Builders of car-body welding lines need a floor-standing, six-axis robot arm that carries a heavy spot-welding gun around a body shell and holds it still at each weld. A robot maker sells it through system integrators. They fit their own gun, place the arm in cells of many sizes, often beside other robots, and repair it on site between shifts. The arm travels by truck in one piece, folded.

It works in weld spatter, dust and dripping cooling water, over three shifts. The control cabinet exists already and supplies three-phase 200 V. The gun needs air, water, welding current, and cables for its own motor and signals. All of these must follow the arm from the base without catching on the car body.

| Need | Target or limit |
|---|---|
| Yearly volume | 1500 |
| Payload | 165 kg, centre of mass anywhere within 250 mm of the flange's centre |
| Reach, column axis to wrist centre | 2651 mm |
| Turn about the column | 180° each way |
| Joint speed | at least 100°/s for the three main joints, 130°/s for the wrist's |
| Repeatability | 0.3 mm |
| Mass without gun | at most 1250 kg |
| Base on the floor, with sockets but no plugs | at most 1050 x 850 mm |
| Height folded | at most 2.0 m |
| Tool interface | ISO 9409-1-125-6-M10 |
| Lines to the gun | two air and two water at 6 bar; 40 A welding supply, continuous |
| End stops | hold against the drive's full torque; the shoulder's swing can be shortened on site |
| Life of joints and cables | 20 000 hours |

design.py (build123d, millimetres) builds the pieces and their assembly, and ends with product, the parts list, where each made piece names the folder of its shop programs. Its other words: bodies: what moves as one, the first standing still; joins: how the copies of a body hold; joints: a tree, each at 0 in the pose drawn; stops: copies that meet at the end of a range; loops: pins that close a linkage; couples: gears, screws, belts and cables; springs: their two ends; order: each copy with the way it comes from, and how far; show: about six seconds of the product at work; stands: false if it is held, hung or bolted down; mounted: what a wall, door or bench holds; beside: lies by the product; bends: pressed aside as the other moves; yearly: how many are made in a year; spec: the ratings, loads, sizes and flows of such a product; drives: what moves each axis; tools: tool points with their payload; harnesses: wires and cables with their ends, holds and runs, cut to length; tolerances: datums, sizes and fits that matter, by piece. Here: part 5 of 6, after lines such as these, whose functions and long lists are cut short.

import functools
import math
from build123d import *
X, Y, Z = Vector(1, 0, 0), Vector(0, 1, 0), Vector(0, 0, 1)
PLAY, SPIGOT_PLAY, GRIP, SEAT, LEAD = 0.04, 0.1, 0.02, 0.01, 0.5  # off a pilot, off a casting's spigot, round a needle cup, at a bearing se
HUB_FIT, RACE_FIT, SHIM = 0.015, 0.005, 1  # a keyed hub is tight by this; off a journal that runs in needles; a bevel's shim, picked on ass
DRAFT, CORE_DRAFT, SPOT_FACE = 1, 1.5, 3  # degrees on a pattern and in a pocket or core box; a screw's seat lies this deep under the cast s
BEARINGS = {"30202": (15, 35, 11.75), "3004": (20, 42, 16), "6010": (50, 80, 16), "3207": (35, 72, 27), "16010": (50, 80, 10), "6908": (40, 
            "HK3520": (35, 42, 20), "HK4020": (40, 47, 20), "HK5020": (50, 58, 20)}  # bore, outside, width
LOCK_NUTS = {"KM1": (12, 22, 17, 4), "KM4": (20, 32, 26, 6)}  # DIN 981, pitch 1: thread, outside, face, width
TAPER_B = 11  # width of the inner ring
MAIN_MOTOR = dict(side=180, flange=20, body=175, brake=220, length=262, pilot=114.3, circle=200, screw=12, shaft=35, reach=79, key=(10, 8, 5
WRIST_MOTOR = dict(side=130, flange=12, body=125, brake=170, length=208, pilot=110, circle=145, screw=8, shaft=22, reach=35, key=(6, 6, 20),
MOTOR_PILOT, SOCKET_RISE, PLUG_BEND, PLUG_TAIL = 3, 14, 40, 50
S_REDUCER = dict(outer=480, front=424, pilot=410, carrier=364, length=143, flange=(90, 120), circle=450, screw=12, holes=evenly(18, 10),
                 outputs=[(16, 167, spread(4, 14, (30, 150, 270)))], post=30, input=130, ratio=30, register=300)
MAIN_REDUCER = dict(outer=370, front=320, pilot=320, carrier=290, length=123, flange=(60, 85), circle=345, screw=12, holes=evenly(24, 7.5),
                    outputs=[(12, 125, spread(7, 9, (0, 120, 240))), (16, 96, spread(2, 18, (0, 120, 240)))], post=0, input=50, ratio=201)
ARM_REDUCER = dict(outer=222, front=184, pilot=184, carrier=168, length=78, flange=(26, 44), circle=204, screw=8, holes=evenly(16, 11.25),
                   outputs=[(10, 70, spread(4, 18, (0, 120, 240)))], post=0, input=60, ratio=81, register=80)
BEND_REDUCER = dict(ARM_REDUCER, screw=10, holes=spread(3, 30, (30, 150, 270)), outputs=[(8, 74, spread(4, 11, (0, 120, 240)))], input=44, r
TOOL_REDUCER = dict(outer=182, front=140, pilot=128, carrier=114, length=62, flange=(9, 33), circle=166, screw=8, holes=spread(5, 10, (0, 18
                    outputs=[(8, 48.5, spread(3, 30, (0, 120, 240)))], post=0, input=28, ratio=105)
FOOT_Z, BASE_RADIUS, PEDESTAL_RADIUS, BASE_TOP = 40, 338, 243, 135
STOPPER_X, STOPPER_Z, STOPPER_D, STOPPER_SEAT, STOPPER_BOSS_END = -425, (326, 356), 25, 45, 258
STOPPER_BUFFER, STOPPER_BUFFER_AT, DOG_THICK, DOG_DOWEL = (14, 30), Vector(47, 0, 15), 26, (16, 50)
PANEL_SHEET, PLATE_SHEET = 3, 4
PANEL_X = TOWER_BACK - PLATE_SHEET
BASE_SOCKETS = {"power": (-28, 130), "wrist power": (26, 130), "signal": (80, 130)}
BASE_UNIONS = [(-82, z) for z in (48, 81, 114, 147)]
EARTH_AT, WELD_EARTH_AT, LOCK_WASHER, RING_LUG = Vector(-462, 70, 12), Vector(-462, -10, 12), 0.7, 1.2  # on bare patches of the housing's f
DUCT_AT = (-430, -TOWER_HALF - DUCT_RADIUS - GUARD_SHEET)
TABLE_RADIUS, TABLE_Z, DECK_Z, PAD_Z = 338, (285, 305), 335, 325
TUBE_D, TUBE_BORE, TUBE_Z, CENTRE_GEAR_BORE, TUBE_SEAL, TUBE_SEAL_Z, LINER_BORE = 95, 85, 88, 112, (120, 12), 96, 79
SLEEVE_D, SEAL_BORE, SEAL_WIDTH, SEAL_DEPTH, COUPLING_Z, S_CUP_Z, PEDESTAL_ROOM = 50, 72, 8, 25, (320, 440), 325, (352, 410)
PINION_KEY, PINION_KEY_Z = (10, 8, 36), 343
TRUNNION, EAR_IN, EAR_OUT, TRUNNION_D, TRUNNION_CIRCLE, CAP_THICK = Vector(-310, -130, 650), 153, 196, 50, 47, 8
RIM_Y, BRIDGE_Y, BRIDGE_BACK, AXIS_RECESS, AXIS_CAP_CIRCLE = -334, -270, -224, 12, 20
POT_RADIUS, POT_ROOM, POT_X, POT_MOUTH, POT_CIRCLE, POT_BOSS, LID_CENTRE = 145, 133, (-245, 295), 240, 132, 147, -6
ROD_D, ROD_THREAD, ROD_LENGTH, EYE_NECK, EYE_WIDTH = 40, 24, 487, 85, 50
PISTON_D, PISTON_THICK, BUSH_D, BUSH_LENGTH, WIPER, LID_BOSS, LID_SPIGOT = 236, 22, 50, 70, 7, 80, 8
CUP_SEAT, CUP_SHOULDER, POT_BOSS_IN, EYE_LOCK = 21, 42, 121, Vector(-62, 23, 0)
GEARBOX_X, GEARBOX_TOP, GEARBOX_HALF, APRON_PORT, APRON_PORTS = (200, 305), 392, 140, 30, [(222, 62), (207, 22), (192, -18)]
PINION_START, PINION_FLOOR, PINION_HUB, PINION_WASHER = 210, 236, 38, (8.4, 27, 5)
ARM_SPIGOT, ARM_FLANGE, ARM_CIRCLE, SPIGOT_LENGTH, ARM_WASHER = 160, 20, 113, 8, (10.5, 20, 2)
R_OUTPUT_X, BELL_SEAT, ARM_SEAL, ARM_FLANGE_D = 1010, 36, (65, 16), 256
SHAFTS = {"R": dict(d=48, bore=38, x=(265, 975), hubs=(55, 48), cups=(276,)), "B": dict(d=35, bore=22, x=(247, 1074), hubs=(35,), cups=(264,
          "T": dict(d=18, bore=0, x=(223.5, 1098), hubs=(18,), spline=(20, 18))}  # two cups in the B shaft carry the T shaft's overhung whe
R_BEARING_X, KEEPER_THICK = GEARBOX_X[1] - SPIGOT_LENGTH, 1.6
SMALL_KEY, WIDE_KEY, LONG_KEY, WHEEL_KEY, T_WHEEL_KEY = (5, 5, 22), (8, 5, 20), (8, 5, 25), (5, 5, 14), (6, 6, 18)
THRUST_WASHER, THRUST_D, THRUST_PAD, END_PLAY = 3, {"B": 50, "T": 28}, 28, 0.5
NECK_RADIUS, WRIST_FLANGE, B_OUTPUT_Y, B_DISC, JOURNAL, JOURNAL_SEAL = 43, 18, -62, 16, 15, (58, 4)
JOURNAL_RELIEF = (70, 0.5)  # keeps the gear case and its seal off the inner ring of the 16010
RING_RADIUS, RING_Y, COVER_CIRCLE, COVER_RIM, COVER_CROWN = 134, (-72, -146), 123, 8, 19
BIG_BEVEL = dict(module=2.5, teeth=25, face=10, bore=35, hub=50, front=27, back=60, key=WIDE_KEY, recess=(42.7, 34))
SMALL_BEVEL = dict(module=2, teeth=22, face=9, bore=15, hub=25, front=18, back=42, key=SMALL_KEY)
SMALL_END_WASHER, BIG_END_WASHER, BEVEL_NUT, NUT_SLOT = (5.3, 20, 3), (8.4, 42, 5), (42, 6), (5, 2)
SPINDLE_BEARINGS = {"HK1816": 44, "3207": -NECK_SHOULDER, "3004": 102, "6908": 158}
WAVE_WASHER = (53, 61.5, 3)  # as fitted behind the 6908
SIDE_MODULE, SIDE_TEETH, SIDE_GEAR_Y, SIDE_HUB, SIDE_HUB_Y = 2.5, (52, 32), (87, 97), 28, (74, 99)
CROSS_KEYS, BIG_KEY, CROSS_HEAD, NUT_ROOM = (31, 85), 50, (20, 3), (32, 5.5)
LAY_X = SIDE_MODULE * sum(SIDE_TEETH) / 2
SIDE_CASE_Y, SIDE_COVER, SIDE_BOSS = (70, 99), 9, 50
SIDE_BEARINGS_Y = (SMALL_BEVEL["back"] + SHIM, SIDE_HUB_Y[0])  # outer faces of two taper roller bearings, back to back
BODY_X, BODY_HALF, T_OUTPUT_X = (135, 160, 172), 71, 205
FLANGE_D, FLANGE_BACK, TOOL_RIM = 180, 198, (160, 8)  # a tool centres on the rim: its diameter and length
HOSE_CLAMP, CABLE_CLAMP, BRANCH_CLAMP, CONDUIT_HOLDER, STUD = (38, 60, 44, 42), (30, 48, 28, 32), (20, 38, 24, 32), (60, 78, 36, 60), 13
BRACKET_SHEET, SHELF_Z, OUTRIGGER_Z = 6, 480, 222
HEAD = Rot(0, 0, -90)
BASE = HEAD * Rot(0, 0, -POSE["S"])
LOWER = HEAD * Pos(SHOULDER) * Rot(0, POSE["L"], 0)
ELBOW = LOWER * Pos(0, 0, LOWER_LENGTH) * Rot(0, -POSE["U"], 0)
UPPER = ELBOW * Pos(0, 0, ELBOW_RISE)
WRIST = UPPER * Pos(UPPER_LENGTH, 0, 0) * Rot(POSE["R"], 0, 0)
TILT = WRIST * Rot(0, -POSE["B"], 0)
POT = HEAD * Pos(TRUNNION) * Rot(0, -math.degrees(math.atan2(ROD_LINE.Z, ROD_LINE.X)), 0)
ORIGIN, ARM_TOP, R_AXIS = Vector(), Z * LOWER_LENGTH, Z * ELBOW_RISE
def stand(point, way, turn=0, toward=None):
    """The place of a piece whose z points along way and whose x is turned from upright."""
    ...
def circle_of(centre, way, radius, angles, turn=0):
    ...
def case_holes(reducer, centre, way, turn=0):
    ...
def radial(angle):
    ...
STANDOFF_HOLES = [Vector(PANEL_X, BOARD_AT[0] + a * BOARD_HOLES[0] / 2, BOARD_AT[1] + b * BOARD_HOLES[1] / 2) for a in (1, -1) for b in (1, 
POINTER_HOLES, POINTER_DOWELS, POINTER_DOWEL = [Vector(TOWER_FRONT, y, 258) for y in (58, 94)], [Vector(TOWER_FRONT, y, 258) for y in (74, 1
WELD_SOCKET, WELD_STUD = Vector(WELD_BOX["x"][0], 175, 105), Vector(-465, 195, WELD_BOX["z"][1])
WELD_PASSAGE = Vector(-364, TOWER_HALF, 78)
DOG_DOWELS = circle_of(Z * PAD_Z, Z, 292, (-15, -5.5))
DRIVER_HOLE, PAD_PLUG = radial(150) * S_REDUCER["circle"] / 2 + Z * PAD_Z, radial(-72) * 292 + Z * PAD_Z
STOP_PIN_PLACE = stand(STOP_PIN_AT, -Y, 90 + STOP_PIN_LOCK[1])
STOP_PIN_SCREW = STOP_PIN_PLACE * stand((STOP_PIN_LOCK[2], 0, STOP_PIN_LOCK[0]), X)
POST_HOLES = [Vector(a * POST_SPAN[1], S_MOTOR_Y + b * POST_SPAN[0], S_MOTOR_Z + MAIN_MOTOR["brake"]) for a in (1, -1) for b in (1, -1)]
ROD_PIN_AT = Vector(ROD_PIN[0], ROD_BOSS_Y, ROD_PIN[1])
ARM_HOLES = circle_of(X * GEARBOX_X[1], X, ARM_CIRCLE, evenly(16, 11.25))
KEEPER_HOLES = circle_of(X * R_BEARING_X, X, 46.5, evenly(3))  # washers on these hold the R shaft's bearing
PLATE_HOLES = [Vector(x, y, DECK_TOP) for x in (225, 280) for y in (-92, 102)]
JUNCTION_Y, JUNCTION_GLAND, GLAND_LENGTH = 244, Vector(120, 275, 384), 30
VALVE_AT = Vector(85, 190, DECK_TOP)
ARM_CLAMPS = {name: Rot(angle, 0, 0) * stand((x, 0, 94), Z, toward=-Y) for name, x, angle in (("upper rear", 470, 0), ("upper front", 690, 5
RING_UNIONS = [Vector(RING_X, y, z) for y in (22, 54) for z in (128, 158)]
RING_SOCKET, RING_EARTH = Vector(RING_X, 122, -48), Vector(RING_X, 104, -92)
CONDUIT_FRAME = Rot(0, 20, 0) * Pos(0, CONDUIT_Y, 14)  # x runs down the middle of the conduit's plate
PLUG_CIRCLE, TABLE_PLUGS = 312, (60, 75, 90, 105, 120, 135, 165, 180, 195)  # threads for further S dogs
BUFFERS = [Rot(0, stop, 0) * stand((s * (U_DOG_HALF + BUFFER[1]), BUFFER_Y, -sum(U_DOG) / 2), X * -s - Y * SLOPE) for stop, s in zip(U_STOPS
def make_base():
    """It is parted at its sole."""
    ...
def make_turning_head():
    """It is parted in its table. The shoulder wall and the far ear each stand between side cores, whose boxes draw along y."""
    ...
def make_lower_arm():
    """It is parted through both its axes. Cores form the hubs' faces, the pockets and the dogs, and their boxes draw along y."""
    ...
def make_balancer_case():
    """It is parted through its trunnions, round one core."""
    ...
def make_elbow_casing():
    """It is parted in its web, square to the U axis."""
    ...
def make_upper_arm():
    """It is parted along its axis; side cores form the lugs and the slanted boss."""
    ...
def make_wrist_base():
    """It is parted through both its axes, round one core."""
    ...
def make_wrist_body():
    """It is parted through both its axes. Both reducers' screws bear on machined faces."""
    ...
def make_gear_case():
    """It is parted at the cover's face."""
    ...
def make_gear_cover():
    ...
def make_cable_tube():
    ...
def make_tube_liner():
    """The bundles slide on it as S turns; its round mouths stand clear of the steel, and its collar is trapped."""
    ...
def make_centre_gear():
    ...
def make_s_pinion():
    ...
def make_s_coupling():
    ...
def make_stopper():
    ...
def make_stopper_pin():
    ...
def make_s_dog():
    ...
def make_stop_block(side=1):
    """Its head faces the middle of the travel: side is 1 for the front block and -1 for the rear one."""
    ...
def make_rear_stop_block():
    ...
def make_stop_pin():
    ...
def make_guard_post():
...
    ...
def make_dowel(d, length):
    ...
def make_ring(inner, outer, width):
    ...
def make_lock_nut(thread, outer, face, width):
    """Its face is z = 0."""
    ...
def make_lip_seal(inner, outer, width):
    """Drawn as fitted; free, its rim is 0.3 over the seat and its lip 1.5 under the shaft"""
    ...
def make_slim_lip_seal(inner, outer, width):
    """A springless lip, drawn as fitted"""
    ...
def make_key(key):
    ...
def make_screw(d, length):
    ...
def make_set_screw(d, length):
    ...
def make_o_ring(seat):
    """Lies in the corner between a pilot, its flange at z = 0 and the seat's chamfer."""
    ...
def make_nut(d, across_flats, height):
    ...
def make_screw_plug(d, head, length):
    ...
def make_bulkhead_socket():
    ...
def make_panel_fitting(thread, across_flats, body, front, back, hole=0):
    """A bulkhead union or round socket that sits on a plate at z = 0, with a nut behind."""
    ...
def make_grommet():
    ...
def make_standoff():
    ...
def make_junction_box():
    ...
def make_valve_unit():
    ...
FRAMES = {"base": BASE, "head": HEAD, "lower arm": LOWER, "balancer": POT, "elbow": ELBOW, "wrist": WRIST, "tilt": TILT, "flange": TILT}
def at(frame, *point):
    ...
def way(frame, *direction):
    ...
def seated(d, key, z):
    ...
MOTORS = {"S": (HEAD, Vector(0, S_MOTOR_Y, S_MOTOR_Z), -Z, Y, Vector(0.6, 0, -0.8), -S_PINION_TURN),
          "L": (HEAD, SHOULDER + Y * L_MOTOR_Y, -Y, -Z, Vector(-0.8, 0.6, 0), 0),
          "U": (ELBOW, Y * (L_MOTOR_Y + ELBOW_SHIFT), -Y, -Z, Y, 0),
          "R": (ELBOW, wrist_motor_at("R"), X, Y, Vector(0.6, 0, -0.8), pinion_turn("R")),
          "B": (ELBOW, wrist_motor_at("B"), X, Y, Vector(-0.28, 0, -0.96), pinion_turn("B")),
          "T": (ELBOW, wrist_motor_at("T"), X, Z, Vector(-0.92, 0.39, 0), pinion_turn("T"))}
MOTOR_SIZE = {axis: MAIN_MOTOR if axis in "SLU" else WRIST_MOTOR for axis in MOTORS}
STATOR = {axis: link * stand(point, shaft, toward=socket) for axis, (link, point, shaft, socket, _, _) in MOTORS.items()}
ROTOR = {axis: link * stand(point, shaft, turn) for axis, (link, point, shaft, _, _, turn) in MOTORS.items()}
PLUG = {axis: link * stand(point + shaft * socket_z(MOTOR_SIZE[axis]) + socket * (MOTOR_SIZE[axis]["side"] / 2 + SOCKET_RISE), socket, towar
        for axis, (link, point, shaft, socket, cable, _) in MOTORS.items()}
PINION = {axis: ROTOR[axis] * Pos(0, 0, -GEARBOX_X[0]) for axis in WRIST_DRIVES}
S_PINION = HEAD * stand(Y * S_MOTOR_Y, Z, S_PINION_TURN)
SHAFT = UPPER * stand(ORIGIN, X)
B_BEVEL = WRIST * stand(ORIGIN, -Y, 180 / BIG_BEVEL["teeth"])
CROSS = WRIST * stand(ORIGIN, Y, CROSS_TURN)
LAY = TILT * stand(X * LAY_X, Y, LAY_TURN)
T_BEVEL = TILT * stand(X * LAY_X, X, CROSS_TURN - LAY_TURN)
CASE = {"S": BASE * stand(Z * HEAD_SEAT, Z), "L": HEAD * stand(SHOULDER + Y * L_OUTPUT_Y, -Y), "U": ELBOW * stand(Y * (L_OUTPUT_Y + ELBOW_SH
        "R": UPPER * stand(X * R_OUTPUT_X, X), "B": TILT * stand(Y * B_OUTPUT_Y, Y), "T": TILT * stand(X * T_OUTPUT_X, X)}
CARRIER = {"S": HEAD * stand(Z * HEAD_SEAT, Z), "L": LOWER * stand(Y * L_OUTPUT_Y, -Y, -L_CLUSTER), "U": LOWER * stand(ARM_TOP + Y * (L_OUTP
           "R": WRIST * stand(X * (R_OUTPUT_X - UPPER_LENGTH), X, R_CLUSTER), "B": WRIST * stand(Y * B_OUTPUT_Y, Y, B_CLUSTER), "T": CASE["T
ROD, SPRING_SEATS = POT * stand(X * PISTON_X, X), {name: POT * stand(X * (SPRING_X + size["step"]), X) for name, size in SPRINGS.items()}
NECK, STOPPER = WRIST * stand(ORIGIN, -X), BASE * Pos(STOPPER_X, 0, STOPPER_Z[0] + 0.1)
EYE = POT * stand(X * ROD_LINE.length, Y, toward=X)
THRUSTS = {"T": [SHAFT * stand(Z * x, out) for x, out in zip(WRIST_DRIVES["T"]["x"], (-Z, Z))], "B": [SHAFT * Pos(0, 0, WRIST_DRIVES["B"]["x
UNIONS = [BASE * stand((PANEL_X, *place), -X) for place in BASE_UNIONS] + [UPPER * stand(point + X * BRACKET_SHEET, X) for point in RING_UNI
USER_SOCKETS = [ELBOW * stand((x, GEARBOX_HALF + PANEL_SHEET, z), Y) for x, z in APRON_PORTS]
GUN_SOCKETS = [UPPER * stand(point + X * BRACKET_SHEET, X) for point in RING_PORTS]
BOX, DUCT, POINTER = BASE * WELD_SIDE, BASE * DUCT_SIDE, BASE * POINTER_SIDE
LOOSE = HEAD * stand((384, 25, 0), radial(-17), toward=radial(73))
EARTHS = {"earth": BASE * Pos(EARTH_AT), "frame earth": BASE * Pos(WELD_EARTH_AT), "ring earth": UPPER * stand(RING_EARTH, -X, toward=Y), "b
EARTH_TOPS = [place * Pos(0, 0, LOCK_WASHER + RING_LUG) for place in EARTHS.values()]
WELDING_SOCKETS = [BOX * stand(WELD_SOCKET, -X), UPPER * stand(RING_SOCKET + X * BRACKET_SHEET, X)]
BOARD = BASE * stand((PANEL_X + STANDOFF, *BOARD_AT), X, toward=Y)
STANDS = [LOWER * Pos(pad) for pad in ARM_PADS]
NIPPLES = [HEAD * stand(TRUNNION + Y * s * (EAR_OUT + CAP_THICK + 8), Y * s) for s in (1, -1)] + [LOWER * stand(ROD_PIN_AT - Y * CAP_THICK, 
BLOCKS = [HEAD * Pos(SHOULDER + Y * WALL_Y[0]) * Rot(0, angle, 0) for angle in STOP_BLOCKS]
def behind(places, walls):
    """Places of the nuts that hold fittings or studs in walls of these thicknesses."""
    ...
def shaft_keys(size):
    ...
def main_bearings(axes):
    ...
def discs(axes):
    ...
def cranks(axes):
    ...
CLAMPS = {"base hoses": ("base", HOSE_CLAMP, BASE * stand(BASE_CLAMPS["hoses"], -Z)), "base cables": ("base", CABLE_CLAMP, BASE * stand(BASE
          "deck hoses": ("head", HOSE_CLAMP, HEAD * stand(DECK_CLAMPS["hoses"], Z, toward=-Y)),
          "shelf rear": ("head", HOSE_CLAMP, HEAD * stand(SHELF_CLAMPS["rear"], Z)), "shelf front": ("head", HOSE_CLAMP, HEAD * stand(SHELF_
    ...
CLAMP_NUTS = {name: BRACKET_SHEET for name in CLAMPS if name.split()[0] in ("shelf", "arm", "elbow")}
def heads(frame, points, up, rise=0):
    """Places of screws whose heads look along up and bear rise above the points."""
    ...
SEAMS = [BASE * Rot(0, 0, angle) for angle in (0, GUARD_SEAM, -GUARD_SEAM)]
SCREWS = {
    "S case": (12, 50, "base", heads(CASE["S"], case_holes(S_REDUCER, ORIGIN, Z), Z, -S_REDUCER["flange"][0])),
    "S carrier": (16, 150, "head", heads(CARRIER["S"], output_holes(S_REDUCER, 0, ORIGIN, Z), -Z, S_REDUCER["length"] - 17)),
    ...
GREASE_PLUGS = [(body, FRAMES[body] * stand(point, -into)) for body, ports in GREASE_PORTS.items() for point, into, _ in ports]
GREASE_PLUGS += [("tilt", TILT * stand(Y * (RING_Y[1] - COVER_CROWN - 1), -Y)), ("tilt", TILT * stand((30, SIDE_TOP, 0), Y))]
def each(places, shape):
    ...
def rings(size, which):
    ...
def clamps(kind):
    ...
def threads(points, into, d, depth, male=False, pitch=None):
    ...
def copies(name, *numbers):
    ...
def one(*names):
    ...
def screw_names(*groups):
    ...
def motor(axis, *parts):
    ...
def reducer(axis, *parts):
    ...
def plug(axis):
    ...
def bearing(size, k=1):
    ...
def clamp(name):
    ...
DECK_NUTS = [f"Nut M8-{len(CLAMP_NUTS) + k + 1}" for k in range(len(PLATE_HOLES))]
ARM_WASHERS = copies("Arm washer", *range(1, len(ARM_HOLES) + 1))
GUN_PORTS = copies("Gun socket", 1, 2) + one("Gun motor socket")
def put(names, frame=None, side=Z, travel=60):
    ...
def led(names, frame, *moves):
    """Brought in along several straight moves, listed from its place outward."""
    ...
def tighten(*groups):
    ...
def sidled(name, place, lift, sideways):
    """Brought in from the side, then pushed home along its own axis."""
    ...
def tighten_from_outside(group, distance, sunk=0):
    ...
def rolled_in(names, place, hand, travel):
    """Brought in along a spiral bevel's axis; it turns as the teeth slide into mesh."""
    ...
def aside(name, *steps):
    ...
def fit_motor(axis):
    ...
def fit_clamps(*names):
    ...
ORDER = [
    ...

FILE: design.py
    aside("spindles", put("B spindle-1"), put(bearing("HK1816", 3), NECK, -Z), put(bearing("3207"), NECK, -Z, 70), put("Large shim-1", NECK, -Z), put("Wide key-1", NECK, X, 10),
          put("Large bevel-1", NECK, -Z), put("Bevel nut-1", NECK, -Z), put("@T spindle", NECK, Z, 120), put("Bearing shim-1", NECK), put("B coupling-1", NECK), *tighten("B coupling"),
          put(bearing("6908"), NECK), put("Bevel shim-4", NECK, -Z), led("Small key-1", NECK, X * 3.1, Z * -40), put("Small bevel-1", NECK, -Z), put("Small end washer-1", NECK, -Z), *tighten("T shaft")),
    aside("B reducer", put(reducer("B")), put("Large shim-2", WRIST, Y), put("Wide key-2", B_BEVEL, X, 10), put("Large mating bevel-1", WRIST, Y), put("Large end washer-1", WRIST, Y), *tighten("B input")),
    aside("T reducer", put(reducer("T")), put("Bevel shim-3", TILT, -X), led("Small key-6", T_BEVEL, X * 3.1, Z * -40), put("Small mating bevel-2", TILT, -X), put("Small end washer-2", TILT, -X),
          *tighten("T input")),
    aside("wrist base", put("Wrist base-1"), put("@cross shaft", WRIST, -Y, 180), put(bearing("30202", 2), WRIST, Y)),
    aside("gear case", put("Gear case-1"), put("Journal seal-1", WRIST, Y), put(bearing("16010"), WRIST, Y), put("@lay shaft", WRIST, -Y, 80), put(bearing("30202", 4), WRIST, Y)),
    aside("wrist", put("Wrist body-1"), put("@wrist base", WRIST, -X, 250), put("@B reducer", WRIST, -Y, 140), *tighten("B carrier"),
          *[led(name, TILT, Y * 37, X * -120) if hole.X < -1 else put(name, TILT, Y, 160) for name, hole in zip(screw_names("B case"), case_holes(BEND_REDUCER, ORIGIN, Y))],
          put("@gear case", WRIST, Y, 80), *tighten("gear case"), rolled_in("@T reducer", T_BEVEL, -1, 70), *tighten_from_outside("T case", 80),
          rolled_in("@spindles", NECK, 1, 220), put("Wave washer-1", NECK, Z, 70), put("Neck sleeve-1", NECK, Z, 140),
          led("Small key-3", CROSS, X * 4, Z * 40), led("Small key-5", LAY, X * 4, Z * 40),
          put("Side wheel-1", WRIST, Y), put("Side pinion-1", WRIST, Y), put(copies("Cross shaft nut", 1, 2), WRIST, Y, 10),
          put("Gear cover-1", WRIST, Y), put("Round cover-1", WRIST, -Y), put("Tool flange-1", TILT, X), *tighten("gear cover", "round cover", "flange")),
    # Each long shaft takes its wheel in a press, backed at its other end, and goes in from behind. The wrist slides onto their splines
    aside("B shaft", put("B shaft-1"), put(bearing("HK1816", 2), SHAFT, -Z, 100), put(bearing("HK1816"), SHAFT, -Z), put("Large thrust washer-1", SHAFT, -Z),
          put("Wheel key-2", SHAFT, X, 10), put("B wheel-1", SHAFT, -Z)),
    aside("T shaft", put("T shaft-1"), put("Thrust washer-2", SHAFT, -Z), put("T wheel key-1", SHAFT, X, 10), put("T wheel-1", SHAFT, -Z), put("Thrust washer-1", SHAFT, -Z)),
    aside("R shaft", put("R shaft-1"), put(bearing("HK3520"), SHAFT, -Z), put(bearing("6010"), SHAFT, Z, 700), put("Circlip 50-1", SHAFT, Z, 700)),
    aside("upper arm", put("Upper arm-1"), put("Shaft lip seal-1", SHAFT, -Z), put("@R shaft", SHAFT, -Z, 700), put(copies("Keeper washer", 1, 2, 3), SHAFT, -Z), *tighten("keepers"),
          put("Wheel key-1", SHAFT, X, 10), put("R wheel-1", SHAFT, -Z), put("Long key-1", SHAFT, X, 10), put(reducer("R"), SHAFT, Z, 100), *tighten("R case"),
          put("@B shaft", SHAFT, -Z, 850), put("@T shaft", SHAFT, -Z, 900)),
    aside("elbow", put("Elbow casing-1"), put("Motor lip seal-3", ELBOW, Y), put("Main O-ring-2", ELBOW, -Y), put(reducer("U"), ELBOW, -Y, 160), *tighten("U case"), led(clamp("apron"), ELBOW, Z * -2 * STUD, X * -160, Y * 220)),
    put("@elbow", ELBOW, Y, 100), *tighten("U carrier outer", "U carrier inner"), *fit_motor("U"),
    put("Arm O-ring-1", ELBOW, X), put("@upper arm", ELBOW, X, 100),
    *[sidled(name, place, 4, (place.position - (UPPER * Pos(X * (GEARBOX_X[1] + ARM_FLANGE))).position).normalized() * 30) for name, place in zip(ARM_WASHERS, SCREWS["upper arm"][3])],
    *tighten_from_outside("upper arm", 30), put("@wrist", WRIST, X, 120), *tighten_from_outside("R carrier", 200, SPOT_FACE),
    *[step for k, a in enumerate("RBT") for step in (
        aside(f"{a} motor", put(motor(a)), put(f"{a} pinion-1", ELBOW, X), put(copies("Pinion washer", k + 1), ELBOW, X), put(screw_names(f"{a} pinion"), ELBOW, X, 70)), *fit_motor(a))],
    *[put(f"U buffer-{k + 1}", ELBOW * place, Z, 27) for k, place in enumerate(BUFFERS)],
    *[put(f"Grease plug-{k + 1}", place, Z, 12) for k, (_, place) in enumerate(GREASE_PLUGS)],

    # Stops, brackets and the dress pack
    aside("stopper", put("Stopper-1"), put("Stopper buffer-1", BASE, Y, 30)), put("@stopper", BASE), put("Stopper pin-1", BASE, Z, 80), *tighten("stopper"),
    put(copies("Guard post", 1, 2, 3, 4), HEAD), put("Motor guard-1", HEAD), put("Hose shelf-1", HEAD, -Y, 100), put(copies("Hose stand", 1, 2) + one("Arm cover"), HEAD, -Y),
    aside("ports", put("Port plate-1"), put(copies("User socket", 1, 2, 3), ELBOW, Y, 20), put(copies("Panel nut", 9, 10, 11), ELBOW, -Y, 14)),
    aside("conduit arm", put("Conduit arm-1"), put("Conduit bar-1", TILT, Y)),
    put("Outrigger-1", ELBOW, -Y), put("Deck riser-1", ELBOW), put("@ports", ELBOW, Y), put("Hose ring-1", ELBOW, Y, 170), put("@conduit arm", TILT, Y),
    *tighten("motor guard", "shelf", "stands", "arm cover", "outrigger", "riser", "port plate", "hose ring", "conduit arm"),
    put("Chafe band-1", ELBOW, -Y, 100), *[put(name, place, Z, 40) for name, place in zip(screw_names("band"), SCREWS["band"][3])],
    aside("deck", put("Valve deck-1"), put("Valve unit-1", ELBOW), put("Junction box-1", ELBOW, Y), *tighten("valve", "junction box")),
    *[put(plug(a), PLUG[a], Z, 15) for a in MOTORS],
    put("@deck", ELBOW, Z, 220), put("Conduit plate-1", TILT, Y), *tighten("deck", "conduit plate"),
    *[led(name, ELBOW, Z * -24, Y * math.copysign(120, hole.Y)) for name, hole in zip(DECK_NUTS, PLATE_HOLES)],
    put(copies("Hose union", 5, 6, 7, 8), ELBOW, X, 20), *[led(name, ELBOW, X * 17, Y * 80) for name in ("Welding socket-2", *GUN_PORTS)],
    put(copies("Panel nut", 5, 6, 7, 8, 12, 13, 14) + copies("Socket nut", 2), ELBOW, -X, 14), put("Earth lock washer-3", ELBOW, -X, 14), put("Earth screw-3", ELBOW, -X, 14),
    *fit_clamps(*ARM_CLAMPS, *CLAMP_NUTS, "conduit"),
    # The base stands on a hollow pedestal. The harnesses are laid and dressed with the tray and the connector plate off, and these close over their slack
    aside("panel", put("Connector plate-1"), put(copies("Bulkhead socket", 1, 2, 3) + copies("Hose union", 1, 2, 3, 4), BASE, -X), put(copies("Panel nut", 1, 2, 3, 4), BASE, X), *tighten("sockets")),
    aside("hatch", put("Battery hatch-1"), put(copies("Standoff", 1, 2, 3, 4), BASE, X), put("Battery board-1", BASE, X), *tighten("board")),
    aside("weld box", put("Weld box-1"), put("Weld box back-1", BOX, -Y), put("Weld box lid-1", BOX), put("Weld box floor-1", BOX, -Z), put("Grommet-1", BOX, -Y, 12), put("Welding socket-1", BOX, -X),
          led("Socket nut-1", BOX, X * 70, Y * 90), put("Earth screw-4", BOX, Z, 14), *[led(name, BOX, Z * -30, X * 40, Y * 50) for name in ("Earth lock washer-4", "Earth nut-1")]),
    aside("duct", put("Hose duct-1"), put("Duct rim-1", DUCT)), aside("hose cover", put("Hose cover-1"), put("Cover strap-1", HEAD)),
    *[put(f"Seam bar-{k + 1}", seam, X) for k, seam in enumerate(SEAMS)],
    *[put(f"{side} drum {part}-1", BASE, radial(s * angle), 12 if part == "panel" else 200) for side, s in (("Left", 1), ("Right", -1)) for part, angle in (("panel", 138), ("guard", 60))],
    *[put(name, place, Z, 14) for name, place in zip(screw_names("drum"), SCREWS["drum"][3])],
    *[step for k, strip in enumerate(("Seam strip-1", "Side seam strip-1", "Side seam strip-2")) for step in (put(strip, SEAMS[k], X), *tighten(f"seam {k + 1}"))],
    put("@weld box", BOX, Y, 110), put("@duct", DUCT, -Y), *tighten("weld box", "duct"),
    put("Cable tray-1", BASE, -Z, 20), put("@panel", BASE, -X), put("@hatch", BASE, -X), put("Weld box gasket-1", BOX, Y, 20), put("Weld box cover-1", BOX, Y, 20),
    *tighten("tray", "connector plate", "hatch", "weld cover"), put("@hose cover", HEAD, X, 100)]

# ---------------------------------------------------------------- wiring
# The cabinet is left out; its stop button and contactor cut the amplifiers, and all six brakes then close.
# 200 V, 3 phases: one amplifier an axis -> power socket and 10 mm2 (S, L, U: 32 A) or wrist power socket and 4 mm2 (R, B, T: 17 A), and earth -> the motor's plug.
# Each power socket holds four 3-pole modules of 40 A and one 12-pole module of 10 A; the signal socket holds four 12-pole modules.
# 24 V, 1 A an axis: brake relays -> the same socket -> AWG20 pair -> the same plug.
# 5 V, 0.2 A an axis, and serial data: servo board -> signal socket -> screened cable of three twisted pairs -> the encoder.
# 3.6 V, 30 uA an axis: cell -> 100 mA fuse and diode on the battery board -> signal socket -> the same cable.
# Earth: power socket -> a screw of its own in the base, and each motor's frame. The mains fuses are in the cabinet.
# Welding earth: socket -> a stud in the weld box -> a screw in the base -> one in the hose ring -> socket. The two lugs on each are drawn as one
# The three bundles are clamped with S at home. Each lies in an open loop on the tray under the base's floor, so that about a metre takes the half turn either way.
# In service the loops are reached through three hand-holes behind the drum guard.
# For the gun: encoder, I/O with field bus, and motor -> the elbow's sockets -> the junction box's terminals -> sockets in the ring on the upper arm.
# Its primary current, in sheathed single-core cables, and four hoses go straight to the ring.


def hold(name):
    _, kind, place = CLAMPS[name]
    return {"by": clamp(name), "at": at(place, Z * kind[3]), "along": way(place, X)}


def end(on, by, frame, point, out, **more):
    return {"on": on, "by": by, "at": at(frame, point), "out": way(frame, out), **more}


def lug(name):
    return end(f"Earth screw-{list(EARTHS).index(name) + 1}", "ring M6", EARTHS[name], Z * LOCK_WASHER, X, row=way(EARTHS[name], Z))


def loose_end(body, point, out):
    return {"by": "open", "body": body, "at": at(FRAMES[body], point), "out": way(FRAMES[body], out)}


def breakout(frame, point, along):
    return {"at": at(frame, point), "along": way(frame, along)}


def run(start, length, frame, points, finish, cover=None):
    via = [start, length, *[at(frame, point) for point in points], finish]
    return {"via": via, "cover": cover} if cover else via


def motor_wires(k, axis):
    socket, size, amps = ("power", "10 mm2", 32) if axis in "SLU" else ("wrist power", "4 mm2", 17)
    rows = [(f"M{phase}_{axis}", f"{size} {colour} PTFE flex 600 V", amps) for phase, colour in zip("UVW", ("red", "white", "black"))]
    rows += [(f"PE_{axis}", f"{size} green-yellow PTFE flex 600 V", 0), (f"BRAKE+_{axis}", "AWG20 brown flex", 1), (f"BRAKE-_{axis}", "AWG20 blue flex", 1)]
    contacts = [4 * (k % 3) + j for j in (1, 2, 3, 4)] + [12 + 2 * (k % 3) + j for j in (1, 2)]
    return [[net, f"{socket}.{contact}", f"{axis} motor.{pin}", wire, load] for pin, (contact, (net, wire, load)) in enumerate(zip(contacts, rows), 1)]


def cable(start, finish, kind, d, nets, amps, first_pin=1):
    cores = [[net, str(first_pin + k), str(k + 1), "green-yellow" if net[:2] == "PE" else colour, amps] for k, (net, colour) in enumerate(zip(nets, ("red", "black", "blue", "white", "orange", "brown")))]
    return {"kind": kind, "d": d, "from": start, "to": finish, "cores": cores}


def weld_cable(net, start, finish, pin, colour, amps):
    return {"kind": "1x16 robot cable 600 V, PUR sheath", "d": 9.5, "from": start, "to": finish, "cores": [[net, pin, pin, colour, amps]]}


def hose(colour, d, start, finish):
    return {"kind": f"{colour} PU hose {d}x{d - 4}", "d": d, "from": start, "to": finish}


CANVAS, HOSE_COLOURS = "grey sleeve", ("yellow", "yellow", "green", "green")
ENCODERS = {a: ("6x0.2 screened robot cable", 5.8, (f"+5V_{a}", f"0V_{a}", f"DATA+_{a}", f"DATA-_{a}", f"BAT_{a}", "BAT0"), 0.2) for a in (*MOTORS, "GUN")}
USER_CABLES = [ENCODERS["GUN"], ("6x0.25 screened robot cable", 6.1, ("+24V_IO", "0V_IO", "GUN_IN", "GUN_OUT", "BUS+", "BUS-"), 1), ("4x0.75 robot cable", 6, ("MU_GUN", "MV_GUN", "MW_GUN", "PE_GUN"), 5)]
WELD_EARTH = "16 mm2 green-yellow flex 600 V"
MOTOR_HARNESS = {
    "name": "Motors", "after": "@weld box",
    "ends": {**{name: end("Connector plate-1", f"heavy-duty {pins}", BASE, (PANEL_X + 12, *place), X, drawn=f"Bulkhead socket-{k}", amps=amps, keyed="coding pins", fitted_in_place=True)
                for k, (name, place), pins, amps in zip((1, 2, 3), BASE_SOCKETS.items(), (25, 25, 48), (40, 40, 10))},
             "battery": {"board": "Battery board-1", "ref": "J1"},
             "earth": lug("earth"),
             **{f"{a} motor": end(*motor(a, "stator"), "M40 6", PLUG[a], (PLUG_TAIL, 0, PLUG_BEND), X, drawn=plug(a), keyed="insert turned by axis", fitted_in_place=True) for a in MOTORS},
             **{f"{a} encoder": end(*motor(a, "encoder"), "M17 6", STATOR[a], (size["encoder"] / 2 + 6, 0, 20 - size["length"]), X, keyed="length and label", fitted_in_place=True)
                for a, size in MOTOR_SIZE.items()},
             **{f"user {k}": end("Port plate-1", "M17 6", ELBOW, (x, GEARBOX_HALF + PANEL_SHEET - 12, z), -Y, drawn=f"User socket-{k}", keyed="insert turned", fitted_in_place=True)
                for k, (x, z) in enumerate(APRON_PORTS, 1)}},
    "holds": {**{name: hold(name) for name in ("base cables", "deck mouth", "deck head", "deck arm", "shelf cable", "arm cable 1", "arm cable 2", "elbow cable", "apron")},
              "head fork": breakout(HEAD, (122, 255, 385), (0, 1, 0.6)),
              "elbow fork": breakout(ELBOW, (128, 160, 50), (-0.3, 1, 0)), "rear fork": breakout(ELBOW, (30, 245, 95), (-0.7, 0, 0.7))},
    "runs": [run("power", 270, BASE, [(-415, -20, 70), (-400, 50, 30)], "earth"),
             run("battery", 300, BASE, [(-415, -40, 225), (-410, 40, 195)], "signal", "sleeve"), *[run(name, 280, BASE, [], "base cables", "sleeve") for name in BASE_SOCKETS],
             run("base cables", 1000, BASE, [(-190, 65, 62), (-120, 150, 55), (0, 185, 50), (70, 125, 45), (10, 60, 50), (-8, 24, 120), (-8, 24, 310), (5, 15, 355)], "deck mouth", CANVAS),
             run("deck mouth", 130, HEAD, [], "deck head", CANVAS),
             run("deck head", 135, HEAD, [], "head fork", CANVAS),
             run("head fork", 220, HEAD, [(95, 310, 465)], "S motor", "white spiral"), run("head fork", 430, HEAD, [(110, 335, 520), (45, 330, 660)], "S encoder"),
             run("head fork", 235, HEAD, [(160, 305, 465)], "L motor", "white spiral"), run("head fork", 295, HEAD, [(200, 335, 435)], "L encoder"),
             run("base cables", 1100, BASE, [(-180, 45, 40), (-80, 125, 28), (40, 145, 26), (115, 85, 28), (70, 20, 42), (22, 0, 115), (22, -4, 320), (45, -35, 395)], "deck arm", CANVAS),
             run("deck arm", 375, HEAD, [(50, -265, 430), (62, -335, 515)], "shelf cable", CANVAS),
             run("shelf cable", 560, HEAD, [(255, -368, 540), (270, -362, 625), (170, -355, 705)], "arm cable 1", CANVAS), run("arm cable 1", 592, LOWER, [], "arm cable 2", CANVAS),
             run("arm cable 2", 590, LOWER, [(-20, -420, 1060), (70, -500, 1100), (190, -490, 1030)], "elbow cable", CANVAS),
             run("elbow cable", 385, ELBOW, [(230, -290, 188), (245, -200, 155), (248, -120, 96)], "apron", CANVAS),
             *[run("apron", length, ELBOW, [], f"user {k}") for k, length in enumerate((170, 180, 205), 1)], run("apron", 235, ELBOW, [(165, 80, 62)], "elbow fork", "sleeve"),
             run("elbow fork", 350, ELBOW, [(90, 225, -40), (25, 205, -135)], "U motor", "sleeve"), run("elbow fork", 385, ELBOW, [(125, 240, -40), (70, 190, -150)], "U encoder"),
             run("elbow fork", 305, ELBOW, [(150, 235, 110), (172, 205, 210)], "R motor", "sleeve"), run("elbow fork", 140, ELBOW, [(95, 205, 65)], "B motor", "sleeve"),
             run("elbow fork", 165, ELBOW, [(90, 230, 52)], "rear fork", "sleeve"),
             run("rear fork", 175, ELBOW, [(-12, 240, 160)], "B encoder"), run("rear fork", 310, ELBOW, [(-35, 225, 210), (-15, 215, 305)], "R encoder"),
             run("rear fork", 535, ELBOW, [(-70, 170, 220), (-50, 25, 345)], "T motor", "sleeve"), run("rear fork", 620, ELBOW, [(-90, 170, 230), (-60, 10, 395), (0, -55, 405)], "T encoder")],
    "wires": [wire for k, a in enumerate(MOTORS) for wire in motor_wires(k, a)] + [["PE", "power.25", "earth.1", "10 mm2 green-yellow flex 600 V", 0]]
    + [[net, f"battery.{2 * k + pin}", f"signal.{6 * k + 4 + pin}", f"AWG26 {colour}", 0.01] for k, a in enumerate(ENCODERS) for pin, net, colour in ((1, f"BAT_{a}", "red"), (2, "BAT0", "black"))],
    "cables": [*[cable("signal", f"{a} encoder", *ENCODERS[a], 6 * k + 1) for k, a in enumerate(MOTORS)],
               *[cable(socket, f"user {k}", *row, pin) for k, (socket, pin), row in zip((1, 2, 3), (("signal", 37), ("signal", 43), ("wrist power", 19)), USER_CABLES)]]}
DRESS_PACK = {
    "name": "Dress pack", "after": "@weld box",
    "ends": {**{f"supply {k}": end(f"Hose union-{k}", "fitting", BASE, (PANEL_X + 14, *place), X) for k, place in enumerate(BASE_UNIONS, 1)},
             **{f"outlet {k}": end(f"Hose union-{k + 4}", "fitting", UPPER, point + X * (BRACKET_SHEET - 14), -X) for k, point in enumerate(RING_UNIONS, 1)},
             **{name: end("Valve unit-1", "fitting", ELBOW, VALVE_AT + Vector(20, s * 58, 40), Y * s) for name, s in (("valve in", -1), ("valve out", 1))},
             **{name: lug(name) for name in ("box earth", "frame earth", "ring earth")},
             **{f"gun {k}": end("Hose ring-1", "M17 6", place, Z * -12, -Z, drawn=name, keyed="insert turned", fitted_in_place=True) for k, place, name in zip((1, 2, 3), GUN_SOCKETS, GUN_PORTS)},
             "gland": end("Junction box-1", "screw", ELBOW, JUNCTION_GLAND + X * GLAND_LENGTH, X, pitch=0.5),  # the terminals lie behind it
             "weld in": end("Weld box-1", "M40 3", BOX, WELD_SOCKET + X * 16, X, drawn="Welding socket-1", fitted_in_place=True),
             "weld out": end("Hose ring-1", "M40 3", UPPER, RING_SOCKET + X * (BRACKET_SHEET - 16), -X, drawn="Welding socket-2", fitted_in_place=True)},
    "holds": {**{name: hold(name) for name in ("base hoses", "deck hoses", "shelf rear", "shelf front", "arm hoses 1", "arm hoses 2", "elbow hoses", "elbow front", "upper rear", "upper front")},
              "box fork": breakout(BOX, (-385, 168, 95), (1, -0.8, -0.2)), "base fork": breakout(BASE, (-375, 20, 62), (0.1, -1, 0)), "ring fork": breakout(UPPER, (685, 122, -30), (1, 0, -0.8))},
    "runs": [*[run(f"supply {k}", length, BASE, [], "base hoses") for k, length in enumerate((245, 245, 255, 275), 1)],
             run("weld in", 96, BOX, [], "box fork"), run("box fork", 170, BOX, [WELD_PASSAGE], "base fork"), run("base fork", 115, BASE, [], "base hoses"),
             run("box fork", 180, BOX, [(-350, 175, 125), (-390, 195, 150)], "box earth"), run("base fork", 115, BASE, [(-390, -15, 35)], "frame earth"),
             run("base hoses", 1200, BASE, [(-180, -65, 48), (-90, -150, 35), (40, -180, 30), (135, -110, 32), (60, -45, 45), (-12, -14, 125), (-12, -14, 310), (-12, -45, 395)], "deck hoses", "sleeve"),
             run("deck hoses", 445, HEAD, [(-25, -270, 400), (-110, -350, 480), (-135, -415, 525)], "shelf rear", "ties"), run("shelf rear", 202, HEAD, [], "shelf front", "ties"),
             run("shelf front", 555, HEAD, [(250, -443, 535), (280, -435, 614), (180, -420, 700)], "arm hoses 1"), run("arm hoses 1", 592, LOWER, [(-40, -432, 620)], "arm hoses 2", "ties"),
             run("arm hoses 2", 760, LOWER, [(-35, -470, 1080), (50, -520, 1130), (165, -540, 1080)], "elbow hoses"), run("elbow hoses", 420, ELBOW, [(200, -260, 190)], "elbow front", "ties"),
             run("elbow front", 770, UPPER, [(510, -110, -135), (510, 30, -170), (480, 135, -40), (470, 110, 95)], "upper rear", "ties"),
             run("upper rear", 760, UPPER, [(475, -110, 85), (530, -150, -60), (630, -140, -140), (705, -140, -50)], "upper front", "yellow spiral"),
             *[run("upper front", length, UPPER, [], f"outlet {k}") for k, length in enumerate((185, 195, 220, 225), 1)],
             run("upper rear", 560, UPPER, [(440, 120, 150), (340, 70, 235), (180, 50, 235)], "valve in"),
             run("upper rear", 610, UPPER, [(440, 150, 110), (300, 260, 160), (150, 320, 235)], "valve out"),
             run("upper rear", 520, UPPER, [(440, 170, 120), (300, 270, 125)], "gland", "sleeve"),
             *[run("upper front", length, UPPER, [(685, 10, 135)], f"gun {k}") for k, length in enumerate((275, 330, 345), 1)],
             run("upper front", 355, UPPER, [(670, 20, 120), (670, 115, 40)], "ring fork", "sleeve"), run("ring fork", 102, UPPER, [], "weld out"),
             run("ring fork", 230, UPPER, [(720, 150, -70), (770, 175, -92)], "ring earth")],
    "wires": [["PE_WELD", start, finish, WELD_EARTH, 0] for start, finish in (("weld in.3", "box earth.1"), ("box earth.1", "frame earth.1"), ("ring earth.1", "weld out.3"))],
    "cables": [hose(colour, 12, f"supply {k}", f"outlet {k}") for k, colour in enumerate(HOSE_COLOURS[:3], 1)]
    + [hose("green", 12, "supply 4", "valve in"), hose("green", 12, "valve out", "outlet 4"), weld_cable("PE_WELD", "frame earth", "ring earth", "1", "green-yellow", 0)]
    + [weld_cable(f"WELD_{pin}", "weld in", "weld out", pin, "black", 45) for pin in "12"] + [cable("gland", f"gun {k + 1}", *row, 6 * k + 1) for k, row in enumerate(USER_CABLES)]}
BOX_LEADS = [
    {"name": name, "ends": {"port": end(f"User socket-{k}", "M17 6", ELBOW, (x, GEARBOX_HALF + PANEL_SHEET + 22, z), Y, keyed="insert turned"),
                            "box": end("Junction box-1", "M17 6", ELBOW, (110 - 50 * k, JUNCTION_Y + 45, 245), -Z, keyed="insert turned")},
     "runs": [run("port", 200 + 50 * k, ELBOW, [], "box")], "cables": [cable("port", "box", *row)]}
    for k, name, (x, z), row in zip((1, 2, 3), ("Gun encoder", "Gun signals", "Gun motor"), APRON_PORTS, USER_CABLES)]
GUN_CONDUIT = {
    "name": "Gun conduit", "ends": {"arm": loose_end("tilt", (-40, 178, -23), (0.94, 0, -0.34)), "gun": loose_end("tilt", (848, 35, -355), (-0.72, 0.44, 0.54))},
    "holds": {"conduit": hold("conduit")},
    "runs": [run("arm", 140, TILT, [], "conduit", "conduit 45"), run("conduit", 828, TILT, [(360, 209, -162), (723, 110, -277)], "gun", "conduit 45")],
    "cables": [hose(colour, 12, "arm", "gun") for colour in HOSE_COLOURS] + [{"kind": "welding cable", "d": 16, "from": "arm", "to": "gun", "amps": 45}]}
HARNESSES = [MOTOR_HARNESS, DRESS_PACK, *BOX_LEADS, GUN_CONDUIT]

ROD_THREADS = threads([Z * -50], Z, ROD_THREAD, 42, True) + threads([Z * (ROD_LENGTH + 38)], -Z, ROD_THREAD, 31, True)
GREY, DARK, BLACK, STEEL, ZINC = "#b4b0ac paint", "#74787e paint", "black paint", "bright steel", "zinc steel"
PAINTED_OVER = {SCREWS[group][:2] for group in ("L carrier outer", "L carrier inner", "rod pin", "axis cap", "balancer lid", "upper arm", "R case", "T case", "round cover", "drum")}
GEAR, SHEET = "case-hardening steel 16MnCr5", "mild steel S235"
MITRE = "case-hardened and ground spiral mitre gear"
MAIN_SERVO = "AC servo motor 200 V 4.4 kW, 28.4 N m at 32 A, 4000 rpm at most, flange 180, with 24 V brake and 17-bit absolute encoder"
WRIST_SERVO = "AC servo motor 200 V 1.8 kW, 11.5 N m at 17 A, 4000 rpm at most, flange 130, with oil seal, 24 V brake and 17-bit absolute encoder"
# Each reducer comes with its output seal and the bearings of its input
UNITS = {"S": "hollow cycloidal reducer 480, 30 to 1, 4900 N m", "Main": "cycloidal reducer 370 (RV-450E class), 201 to 1, 4600 N m",
         "R": "hollow cycloidal reducer 222, greased and closed, 81 to 1, 1100 N m", "B": "cycloidal reducer 222, 100 to 1, 1400 N m", "T": "cycloidal reducer 182, 105 to 1, 750 N m"}

if __name__ == "__main__":
    assembly = Compound(children=[
        BASE * make_base(),  # Base-1
        HEAD * make_turning_head(),  # Turning head-1
        LOWER * make_lower_arm(),  # Lower arm-1
        POT * make_balancer_case(),  # Balancer case-1
        ELBOW * make_elbow_casing(),  # Elbow casing-1
        UPPER * make_upper_arm(),  # Upper arm-1
        WRIST * make_wrist_base(),  # Wrist base-1
        TILT * make_wrist_body(),  # Wrist body-1
        TILT * make_gear_case(),  # Gear case-1
        TILT * make_gear_cover(),  # Gear cover-1
        TILT * stand(Y * RING_Y[1], -Y) * make_round_cover(),  # Round cover-1
        TILT * stand(X * FLANGE_BACK, X) * make_tool_flange(),  # Tool flange-1
        HEAD * make_cable_tube(),  # Cable tube-1
        HEAD * make_tube_liner(),  # Tube liner-1
        HEAD * make_centre_gear(),  # Centre gear-1
        S_PINION * make_s_pinion(),  # S pinion-1
        S_PINION * make_s_coupling(),  # S coupling-1
        STOPPER * make_stopper(),  # Stopper-1
        BASE * Pos(STOPPER_X, 0, STOPPER_Z[0]) * make_stopper_pin(),  # Stopper pin-1
        HEAD * make_s_dog(),  # S dog-1
        BLOCKS[0] * make_stop_block(),  # Stop block-1
        BLOCKS[1] * make_rear_stop_block(),  # Rear stop block-1
        LOWER * STOP_PIN_PLACE * make_stop_pin(),  # Stop pin-1
        *each([HEAD * Pos(point) for point in POST_HOLES], make_guard_post()),  # Guard post
        *each([HEAD * stand(TRUNNION + Y * s * EAR_OUT, Y * s) for s in (1, -1)], make_trunnion_pin()),  # Trunnion pin
        LOWER * stand(ROD_PIN_AT, -Y) * make_rod_pin(),  # Rod pin-1
        LOWER * stand(Y * (BRIDGE_Y + AXIS_RECESS), -Y) * make_axis_cap(),  # Axis cap-1
        POT * stand(X * POT_X[1], X) * make_balancer_lid(),  # Balancer lid-1
        ROD * make_balancer_rod(),  # Balancer rod-1
        ROD * make_piston(),  # Piston-1
        SPRING_SEATS["outer"] * make_outer_spring(),  # Outer spring-1
        SPRING_SEATS["middle"] * make_middle_spring(),  # Middle spring-1
        SPRING_SEATS["inner"] * make_inner_spring(),  # Inner spring-1
        EYE * make_rod_eye(),  # Rod eye-1
        PINION["R"] * make_r_pinion(),  # R pinion-1
        PINION["B"] * make_b_pinion(),  # B pinion-1
        PINION["T"] * make_t_pinion(),  # T pinion-1
        SHAFT * make_r_wheel(),  # R wheel-1
        SHAFT * make_b_wheel(),  # B wheel-1
        SHAFT * make_t_wheel(),  # T wheel-1
        SHAFT * make_r_shaft(),  # R shaft-1
        SHAFT * make_b_shaft(),  # B shaft-1
        SHAFT * make_t_shaft(),  # T shaft-1
        NECK * make_b_spindle(),  # B spindle-1
        NECK * make_b_coupling(),  # B coupling-1
        NECK * stand(Z * BIG_BEVEL["recess"][1], -Z) * make_bevel_nut(),  # Bevel nut-1
        NECK * make_t_spindle(),  # T spindle-1
        *each([CROSS, LAY], make_cross_shaft()),  # Cross shaft
        CROSS * make_side_wheel(),  # Side wheel-1
        LAY * make_side_pinion(),  # Side pinion-1
        NECK * make_neck_sleeve(),  # Neck sleeve-1
        BASE * make_left_drum_guard(),  # Left drum guard-1
        BASE * make_right_drum_guard(),  # Right drum guard-1
        BASE * make_left_drum_panel(),  # Left drum panel-1
        BASE * make_right_drum_panel(),  # Right drum panel-1
        SEAMS[0] * make_seam_strip(),  # Seam strip-1
        *each(SEAMS[1:], make_seam_strip()),  # Side seam strip
        *each(SEAMS, make_seam_bar()),  # Seam bar
        DUCT * Pos(*DUCT_AT) * make_hose_duct(),  # Hose duct-1
        DUCT * Pos(*DUCT_AT) * make_duct_rim(),  # Duct rim-1
        LOOSE * make_hose_cover(),  # Hose cover-1
        LOOSE * make_cover_strap(),  # Cover strap-1
        BASE * make_connector_plate(),  # Connector plate-1
        BASE * make_battery_hatch(),  # Battery hatch-1
        BASE * make_s_pointer(),  # S pointer-1
        BASE * make_cable_tray(),  # Cable tray-1
        BOX * make_weld_box(),  # Weld box-1
        BOX * make_weld_box_lid(),  # Weld box lid-1
        BOX * make_weld_box_cover(),  # Weld box cover-1
        BOX * make_weld_box_floor(),  # Weld box floor-1
        BOX * make_weld_box_back(),  # Weld box back-1
        BOX * make_weld_box_gasket(),  # Weld box gasket-1
        HEAD * make_motor_guard(),  # Motor guard-1
        HEAD * make_hose_shelf(),  # Hose shelf-1
        *each(STANDS, make_hose_stand()),  # Hose stand
        LOWER * make_arm_cover(),  # Arm cover-1
        POT * make_end_cap(),  # End cap-1
        ELBOW * make_outrigger(),  # Outrigger-1
        ELBOW * make_deck_riser(),  # Deck riser-1
        ELBOW * make_valve_deck(),  # Valve deck-1
        ELBOW * make_port_plate(),  # Port plate-1
        SHAFT * make_chafe_band(),  # Chafe band-1
        UPPER * make_hose_ring(),  # Hose ring-1
        TILT * make_conduit_arm(),  # Conduit arm-1
        TILT * CONDUIT_FRAME * make_conduit_plate(),  # Conduit plate-1
        TILT * CONDUIT_FRAME * make_conduit_bar(),  # Conduit bar-1
        BOARD * make_battery_board(),  # Battery board-1
        NECK * make_mitre_gear(1, **BIG_BEVEL),  # Large bevel-1
        B_BEVEL * make_mitre_gear(-1, **BIG_BEVEL),  # Large mating bevel-1
        *each([NECK, LAY], make_mitre_gear(1, **SMALL_BEVEL)),  # Small bevel
        *each([CROSS, T_BEVEL], make_mitre_gear(-1, **SMALL_BEVEL)),  # Small mating bevel

        *each([place * Pos(0, 0, BIG_BEVEL["back"]) for place in (NECK, B_BEVEL)], make_ring(35.1, 45, SHIM)),  # Large shim
        NECK * Pos(0, 0, spindle_seat("3004")[3]) * make_ring(30, 41.9, SHIM),  # Bearing shim-1
        NECK * Pos(0, 0, spindle_seat("6908")[3]) * make_ring(*WAVE_WASHER),  # Wave washer-1
        NECK * stand(Z * SPINDLE_BEARINGS["3004"], -Z) * make_lock_nut(*LOCK_NUTS["KM4"]),  # Spindle nut-1
        *each([place * Pos(0, 0, SIDE_HUB_Y[1]) for place in (CROSS, LAY)], make_lock_nut(*LOCK_NUTS["KM1"])),  # Cross shaft nut
        *each([place * stand(Z * SMALL_BEVEL["front"], -Z) for place in (NECK, T_BEVEL)], make_ring(*SMALL_END_WASHER)),  # Small end washer
        B_BEVEL * stand(Z * BIG_BEVEL["recess"][1], -Z) * make_ring(*BIG_END_WASHER),  # Large end washer-1
        SHAFT * Pos(0, 0, R_BEARING_X + BEARINGS["6010"][2]) * make_circlip(50),  # Circlip 50-1
        POT * stand(X * (POT_X[1] + LID_CENTRE - LID_BOSS), X) * make_ring(ROD_D + 0.08, BUSH_D + PLAY, BUSH_LENGTH),  # Rod bush-1
        POT * stand(X * (POT_X[1] + LID_CENTRE), -X) * make_ring(ROD_D, BUSH_D, WIPER),  # Rod wiper-1
        *each(NIPPLES, make_grease_nipple()),  # Grease nipple
        *each([ELBOW * place for place in BUFFERS], make_buffer()),  # U buffer
        STOPPER * stand(STOPPER_BUFFER_AT - Y * STOPPER_BUFFER[1] / 2, Y) * make_dowel(*STOPPER_BUFFER),  # Stopper buffer-1
        *each(heads(HEAD, DOG_DOWELS, -Z, -DOG_THICK), make_dowel(*DOG_DOWEL)),  # Dog dowel
        *each(heads(HEAD, [DRIVER_HOLE, PAD_PLUG], Z), make_hexagon_plug()),  # Hexagon plug
        LOWER * STOP_PIN_SCREW * Pos(0, 0, -1) * make_set_screw(10, 16),  # Stop pin screw-1
        *each(heads(UPPER, ARM_HOLES, X, ARM_FLANGE - ARM_WASHER[2]), make_ring(*ARM_WASHER)),  # Arm washer
        CROSS * Pos(0, 0, SIDE_CASE_Y[0] + JOURNAL_RELIEF[1]) * make_slim_lip_seal(SIDE_BOSS + 2 * SEAT, *JOURNAL_SEAL),  # Journal seal-1
        *each([ROTOR[a] * Pos(0, 0, SEAL_DEPTH - SEAL_WIDTH) for a in "SLU"], make_lip_seal(SLEEVE_D, SEAL_BORE, SEAL_WIDTH)),  # Motor lip seal
        BASE * Pos(0, 0, TUBE_SEAL_Z) * make_lip_seal(TUBE_D, *TUBE_SEAL),  # Tube lip seal-1
        SHAFT * stand(Z * (GEARBOX_X[1] + 24), -Z) * make_lip_seal(BEARINGS["6010"][0], ARM_SEAL[0], 8),  # Shaft lip seal-1
        S_PINION * seated(MAIN_MOTOR["shaft"], PINION_KEY, PINION_KEY_Z) * make_key(PINION_KEY),  # Pinion key-1
        *each([place * seated(BIG_BEVEL["bore"], WIDE_KEY, BIG_KEY) for place in (NECK, B_BEVEL)], make_key(WIDE_KEY)),  # Wide key
        *each(shaft_keys(WHEEL_KEY), make_key(WHEEL_KEY)),  # Wheel key
        *each(shaft_keys(T_WHEEL_KEY), make_key(T_WHEEL_KEY)),  # T wheel key
        *each(shaft_keys(LONG_KEY), make_key(LONG_KEY)),  # Long key
        *each(THRUSTS["T"], make_ring(SHAFTS["T"]["hubs"][0] + 0.1, THRUST_D["T"], THRUST_WASHER - PLAY)),  # Thrust washer
        *each(THRUSTS["B"], make_ring(SHAFTS["B"]["hubs"][0] + 0.1, THRUST_D["B"], THRUST_WASHER - PLAY)),  # Large thrust washer
        *each(heads(UPPER, KEEPER_HOLES, -X), make_ring(6.4, 18, KEEPER_THICK)),  # Keeper washer
        *each(EARTHS.values(), make_ring(6.4, 11, LOCK_WASHER)),  # Earth lock washer
        *each([*EARTH_TOPS[:-1], BOX * Pos(WELD_STUD)], make_screw(6, 12)),  # Earth screw
        EARTH_TOPS[-1] * make_nut(6, 10, 5.2),  # Earth nut-1
        BOX * stand(WELD_PASSAGE, Y) * make_grommet(),  # Grommet-1
        *each(heads(POINTER, POINTER_DOWELS, -X, -PANEL_SHEET), make_dowel(*POINTER_DOWEL)),  # Pointer dowel
        EYE * stand(EYE_LOCK - Y, Y) * make_set_screw(6, 10),  # Eye screw-1
        BASE * stand(Z * BASE_TOP, -Z) * make_o_ring(S_REDUCER["pilot"]),  # S O-ring-1
        *each([CASE[a] * stand(Z * -MAIN_REDUCER["flange"][1], -Z) for a in "LU"], make_o_ring(MAIN_REDUCER["pilot"])),  # Main O-ring
        UPPER * stand(X * GEARBOX_X[1], -X) * make_o_ring(ARM_SPIGOT),  # Arm O-ring-1
        *each([place * seated(SMALL_BEVEL["bore"], SMALL_KEY, z) for place, count in ((NECK, 1), (CROSS, 2), (LAY, 2), (T_BEVEL, 1)) for z in CROSS_KEYS[:count]], make_key(SMALL_KEY)),  # Small key
        *each([PINION[a] * Pos(0, 0, PINION_FLOOR) for a in "RBT"], make_ring(*PINION_WASHER)),  # Pinion washer
        *each([place * Pos(0, 0, SMALL_BEVEL["back"]) for place in (CROSS, LAY, T_BEVEL, NECK)], make_ring(15.1, 21, SHIM)),  # Bevel shim
        *each([place * Pos(0, 0, SIDE_BEARINGS_Y[0] + TAPER_B) for place in (CROSS, LAY)], make_ring(15.1, 20, SIDE_BEARINGS_Y[1] - SIDE_BEARINGS_Y[0] - 2 * TAPER_B)),  # Gear spacer
        ROD * stand(Z * -PISTON_THICK, -Z) * make_nut(ROD_THREAD, 36, 21.5),  # Piston nut-1
        *each([place for _, place in GREASE_PLUGS], make_set_screw(10, 8)),  # Grease plug
        *each(heads(HEAD, circle_of(Z * TABLE_Z[1], Z, PLUG_CIRCLE, TABLE_PLUGS), Z), make_screw_plug(16, 32, 10)),  # Table plug
        *clamps(HOSE_CLAMP),  # Hose clamp
        *clamps(CABLE_CLAMP),  # Cable clamp
        *clamps(BRANCH_CLAMP),  # Branch clamp
        *clamps(CONDUIT_HOLDER),  # Conduit holder
        *each(behind([CLAMPS[name][2] for name in CLAMP_NUTS], CLAMP_NUTS.values()) + heads(ELBOW, PLATE_HOLES, -Z, 2 * PLATE_SHEET), make_nut(8, 13, 6.8)),  # Nut M8
        *each(PLUG.values(), make_power_plug()),  # Power plug
        *each([BASE * stand((PANEL_X, *place), -X) for place in BASE_SOCKETS.values()], make_bulkhead_socket()),  # Bulkhead socket
        *each(UNIONS, make_panel_fitting(20, 24, 21, 42, 14, 12)),  # Hose union
        *each(WELDING_SOCKETS, make_panel_fitting(32, 40, 36, 45, 16)),  # Welding socket
        *each(USER_SOCKETS, make_panel_fitting(20, 30, 28, 22, 12)),  # User socket
        *each(GUN_SOCKETS[:2], make_panel_fitting(20, 27, 26, 16, 12)),  # Gun socket
        GUN_SOCKETS[2] * make_panel_fitting(20, 30, 28, 22, 12),  # Gun motor socket-1
        *each(behind(UNIONS + USER_SOCKETS + GUN_SOCKETS, [PLATE_SHEET] * 4 + [BRACKET_SHEET] * 4 + [PANEL_SHEET] * 3 + [BRACKET_SHEET] * 3), make_nut(20, 24, 4)),  # Panel nut
        *each(behind(WELDING_SOCKETS, [PANEL_SHEET, BRACKET_SHEET]), make_nut(32, 38, 5)),  # Socket nut
        *each(heads(BASE, STANDOFF_HOLES, X), make_standoff()),  # Standoff
        ELBOW * make_junction_box(),  # Junction box-1
        ELBOW * Pos(VALVE_AT) * make_valve_unit(),  # Valve unit-1
        *each([STATOR[a] for a in "SLU"], make_motor_stator(MAIN_MOTOR)),  # Main motor stator
        *each([ROTOR[a] for a in "SLU"], make_motor_rotor(MAIN_MOTOR)),  # Main motor rotor
        *each([STATOR[a] for a in "SLU"], make_motor_brake(MAIN_MOTOR)),  # Main motor brake
        *each([STATOR[a] for a in "SLU"], make_encoder(MAIN_MOTOR)),  # Main motor encoder
        *each([STATOR[a] for a in "RBT"], make_motor_stator(WRIST_MOTOR)),  # Wrist motor stator
        *each([ROTOR[a] for a in "RBT"], make_motor_rotor(WRIST_MOTOR)),  # Wrist motor rotor
        *each([STATOR[a] for a in "RBT"], make_motor_brake(WRIST_MOTOR)),  # Wrist motor brake
        *each([STATOR[a] for a in "RBT"], make_encoder(WRIST_MOTOR)),  # Wrist motor encoder
        CASE["S"] * make_reducer_case(S_REDUCER),  # S reducer case-1
        CARRIER["S"] * make_reducer_carrier(S_REDUCER),  # S reducer carrier-1
        CARRIER["S"] * make_reducer_input(S_REDUCER),  # S reducer input-1
        *each(main_bearings("S"), make_main_bearing(S_REDUCER)),  # S reducer main bearing
        *each(discs("S"), make_cycloid_disc(S_REDUCER)),  # S reducer disc
        *each(cranks("S"), make_crank(S_REDUCER)),  # S reducer crank
        *each([CASE[a] for a in "LU"], make_reducer_case(MAIN_REDUCER)),  # Main reducer case
        *each([CARRIER[a] for a in "LU"], make_reducer_carrier(MAIN_REDUCER)),  # Main reducer carrier
        *each([CASE[a] for a in "LU"], make_reducer_input(MAIN_REDUCER)),  # Main reducer input
        *each(main_bearings("LU"), make_main_bearing(MAIN_REDUCER)),  # Main reducer main bearing
        *each(discs("LU"), make_cycloid_disc(MAIN_REDUCER)),  # Main reducer disc
        *each(cranks("LU"), make_crank(MAIN_REDUCER)),  # Main reducer crank
        CASE["R"] * make_reducer_case(ARM_REDUCER),  # R reducer case-1
        CARRIER["R"] * make_reducer_carrier(ARM_REDUCER),  # R reducer carrier-1
        CASE["R"] * make_reducer_input(ARM_REDUCER),  # R reducer input-1
        *each(main_bearings("R"), make_main_bearing(ARM_REDUCER)),  # R reducer main bearing
        *each(discs("R"), make_cycloid_disc(ARM_REDUCER)),  # R reducer disc
        *each(cranks("R"), make_crank(ARM_REDUCER)),  # R reducer crank
        CASE["B"] * make_reducer_case(BEND_REDUCER, tapped=True),  # B reducer case-1
        CARRIER["B"] * make_reducer_carrier(BEND_REDUCER),  # B reducer carrier-1
        B_BEVEL * stand(Z * -B_OUTPUT_Y, -Z) * make_reducer_input(BEND_REDUCER),  # B reducer input-1
        *each(main_bearings("B"), make_main_bearing(BEND_REDUCER)),  # B reducer main bearing
        *each(discs("B"), make_cycloid_disc(BEND_REDUCER)),  # B reducer disc
        *each(cranks("B"), make_crank(BEND_REDUCER)),  # B reducer crank
        CASE["T"] * make_reducer_case(TOOL_REDUCER, tapped=True),  # T reducer case-1
        CARRIER["T"] * make_reducer_carrier(TOOL_REDUCER),  # T reducer carrier-1
        T_BEVEL * Pos(0, 0, T_OUTPUT_X - LAY_X) * make_reducer_input(TOOL_REDUCER),  # T reducer input-1
        *each(main_bearings("T"), make_main_bearing(TOOL_REDUCER)),  # T reducer main bearing
        *each(discs("T"), make_cycloid_disc(TOOL_REDUCER)),  # T reducer disc
        *each(cranks("T"), make_crank(TOOL_REDUCER)),  # T reducer crank
        *rings("30202", "inner"),  # Bearing 30202 inner
        *rings("30202", "outer"),  # Bearing 30202 outer
        *rings("3004", "inner"),  # Bearing 3004 inner
        *rings("3004", "outer"),  # Bearing 3004 outer
        *rings("6908", "inner"),  # Bearing 6908 inner
        *rings("6908", "outer"),  # Bearing 6908 outer
        *rings("6010", "inner"),  # Bearing 6010 inner
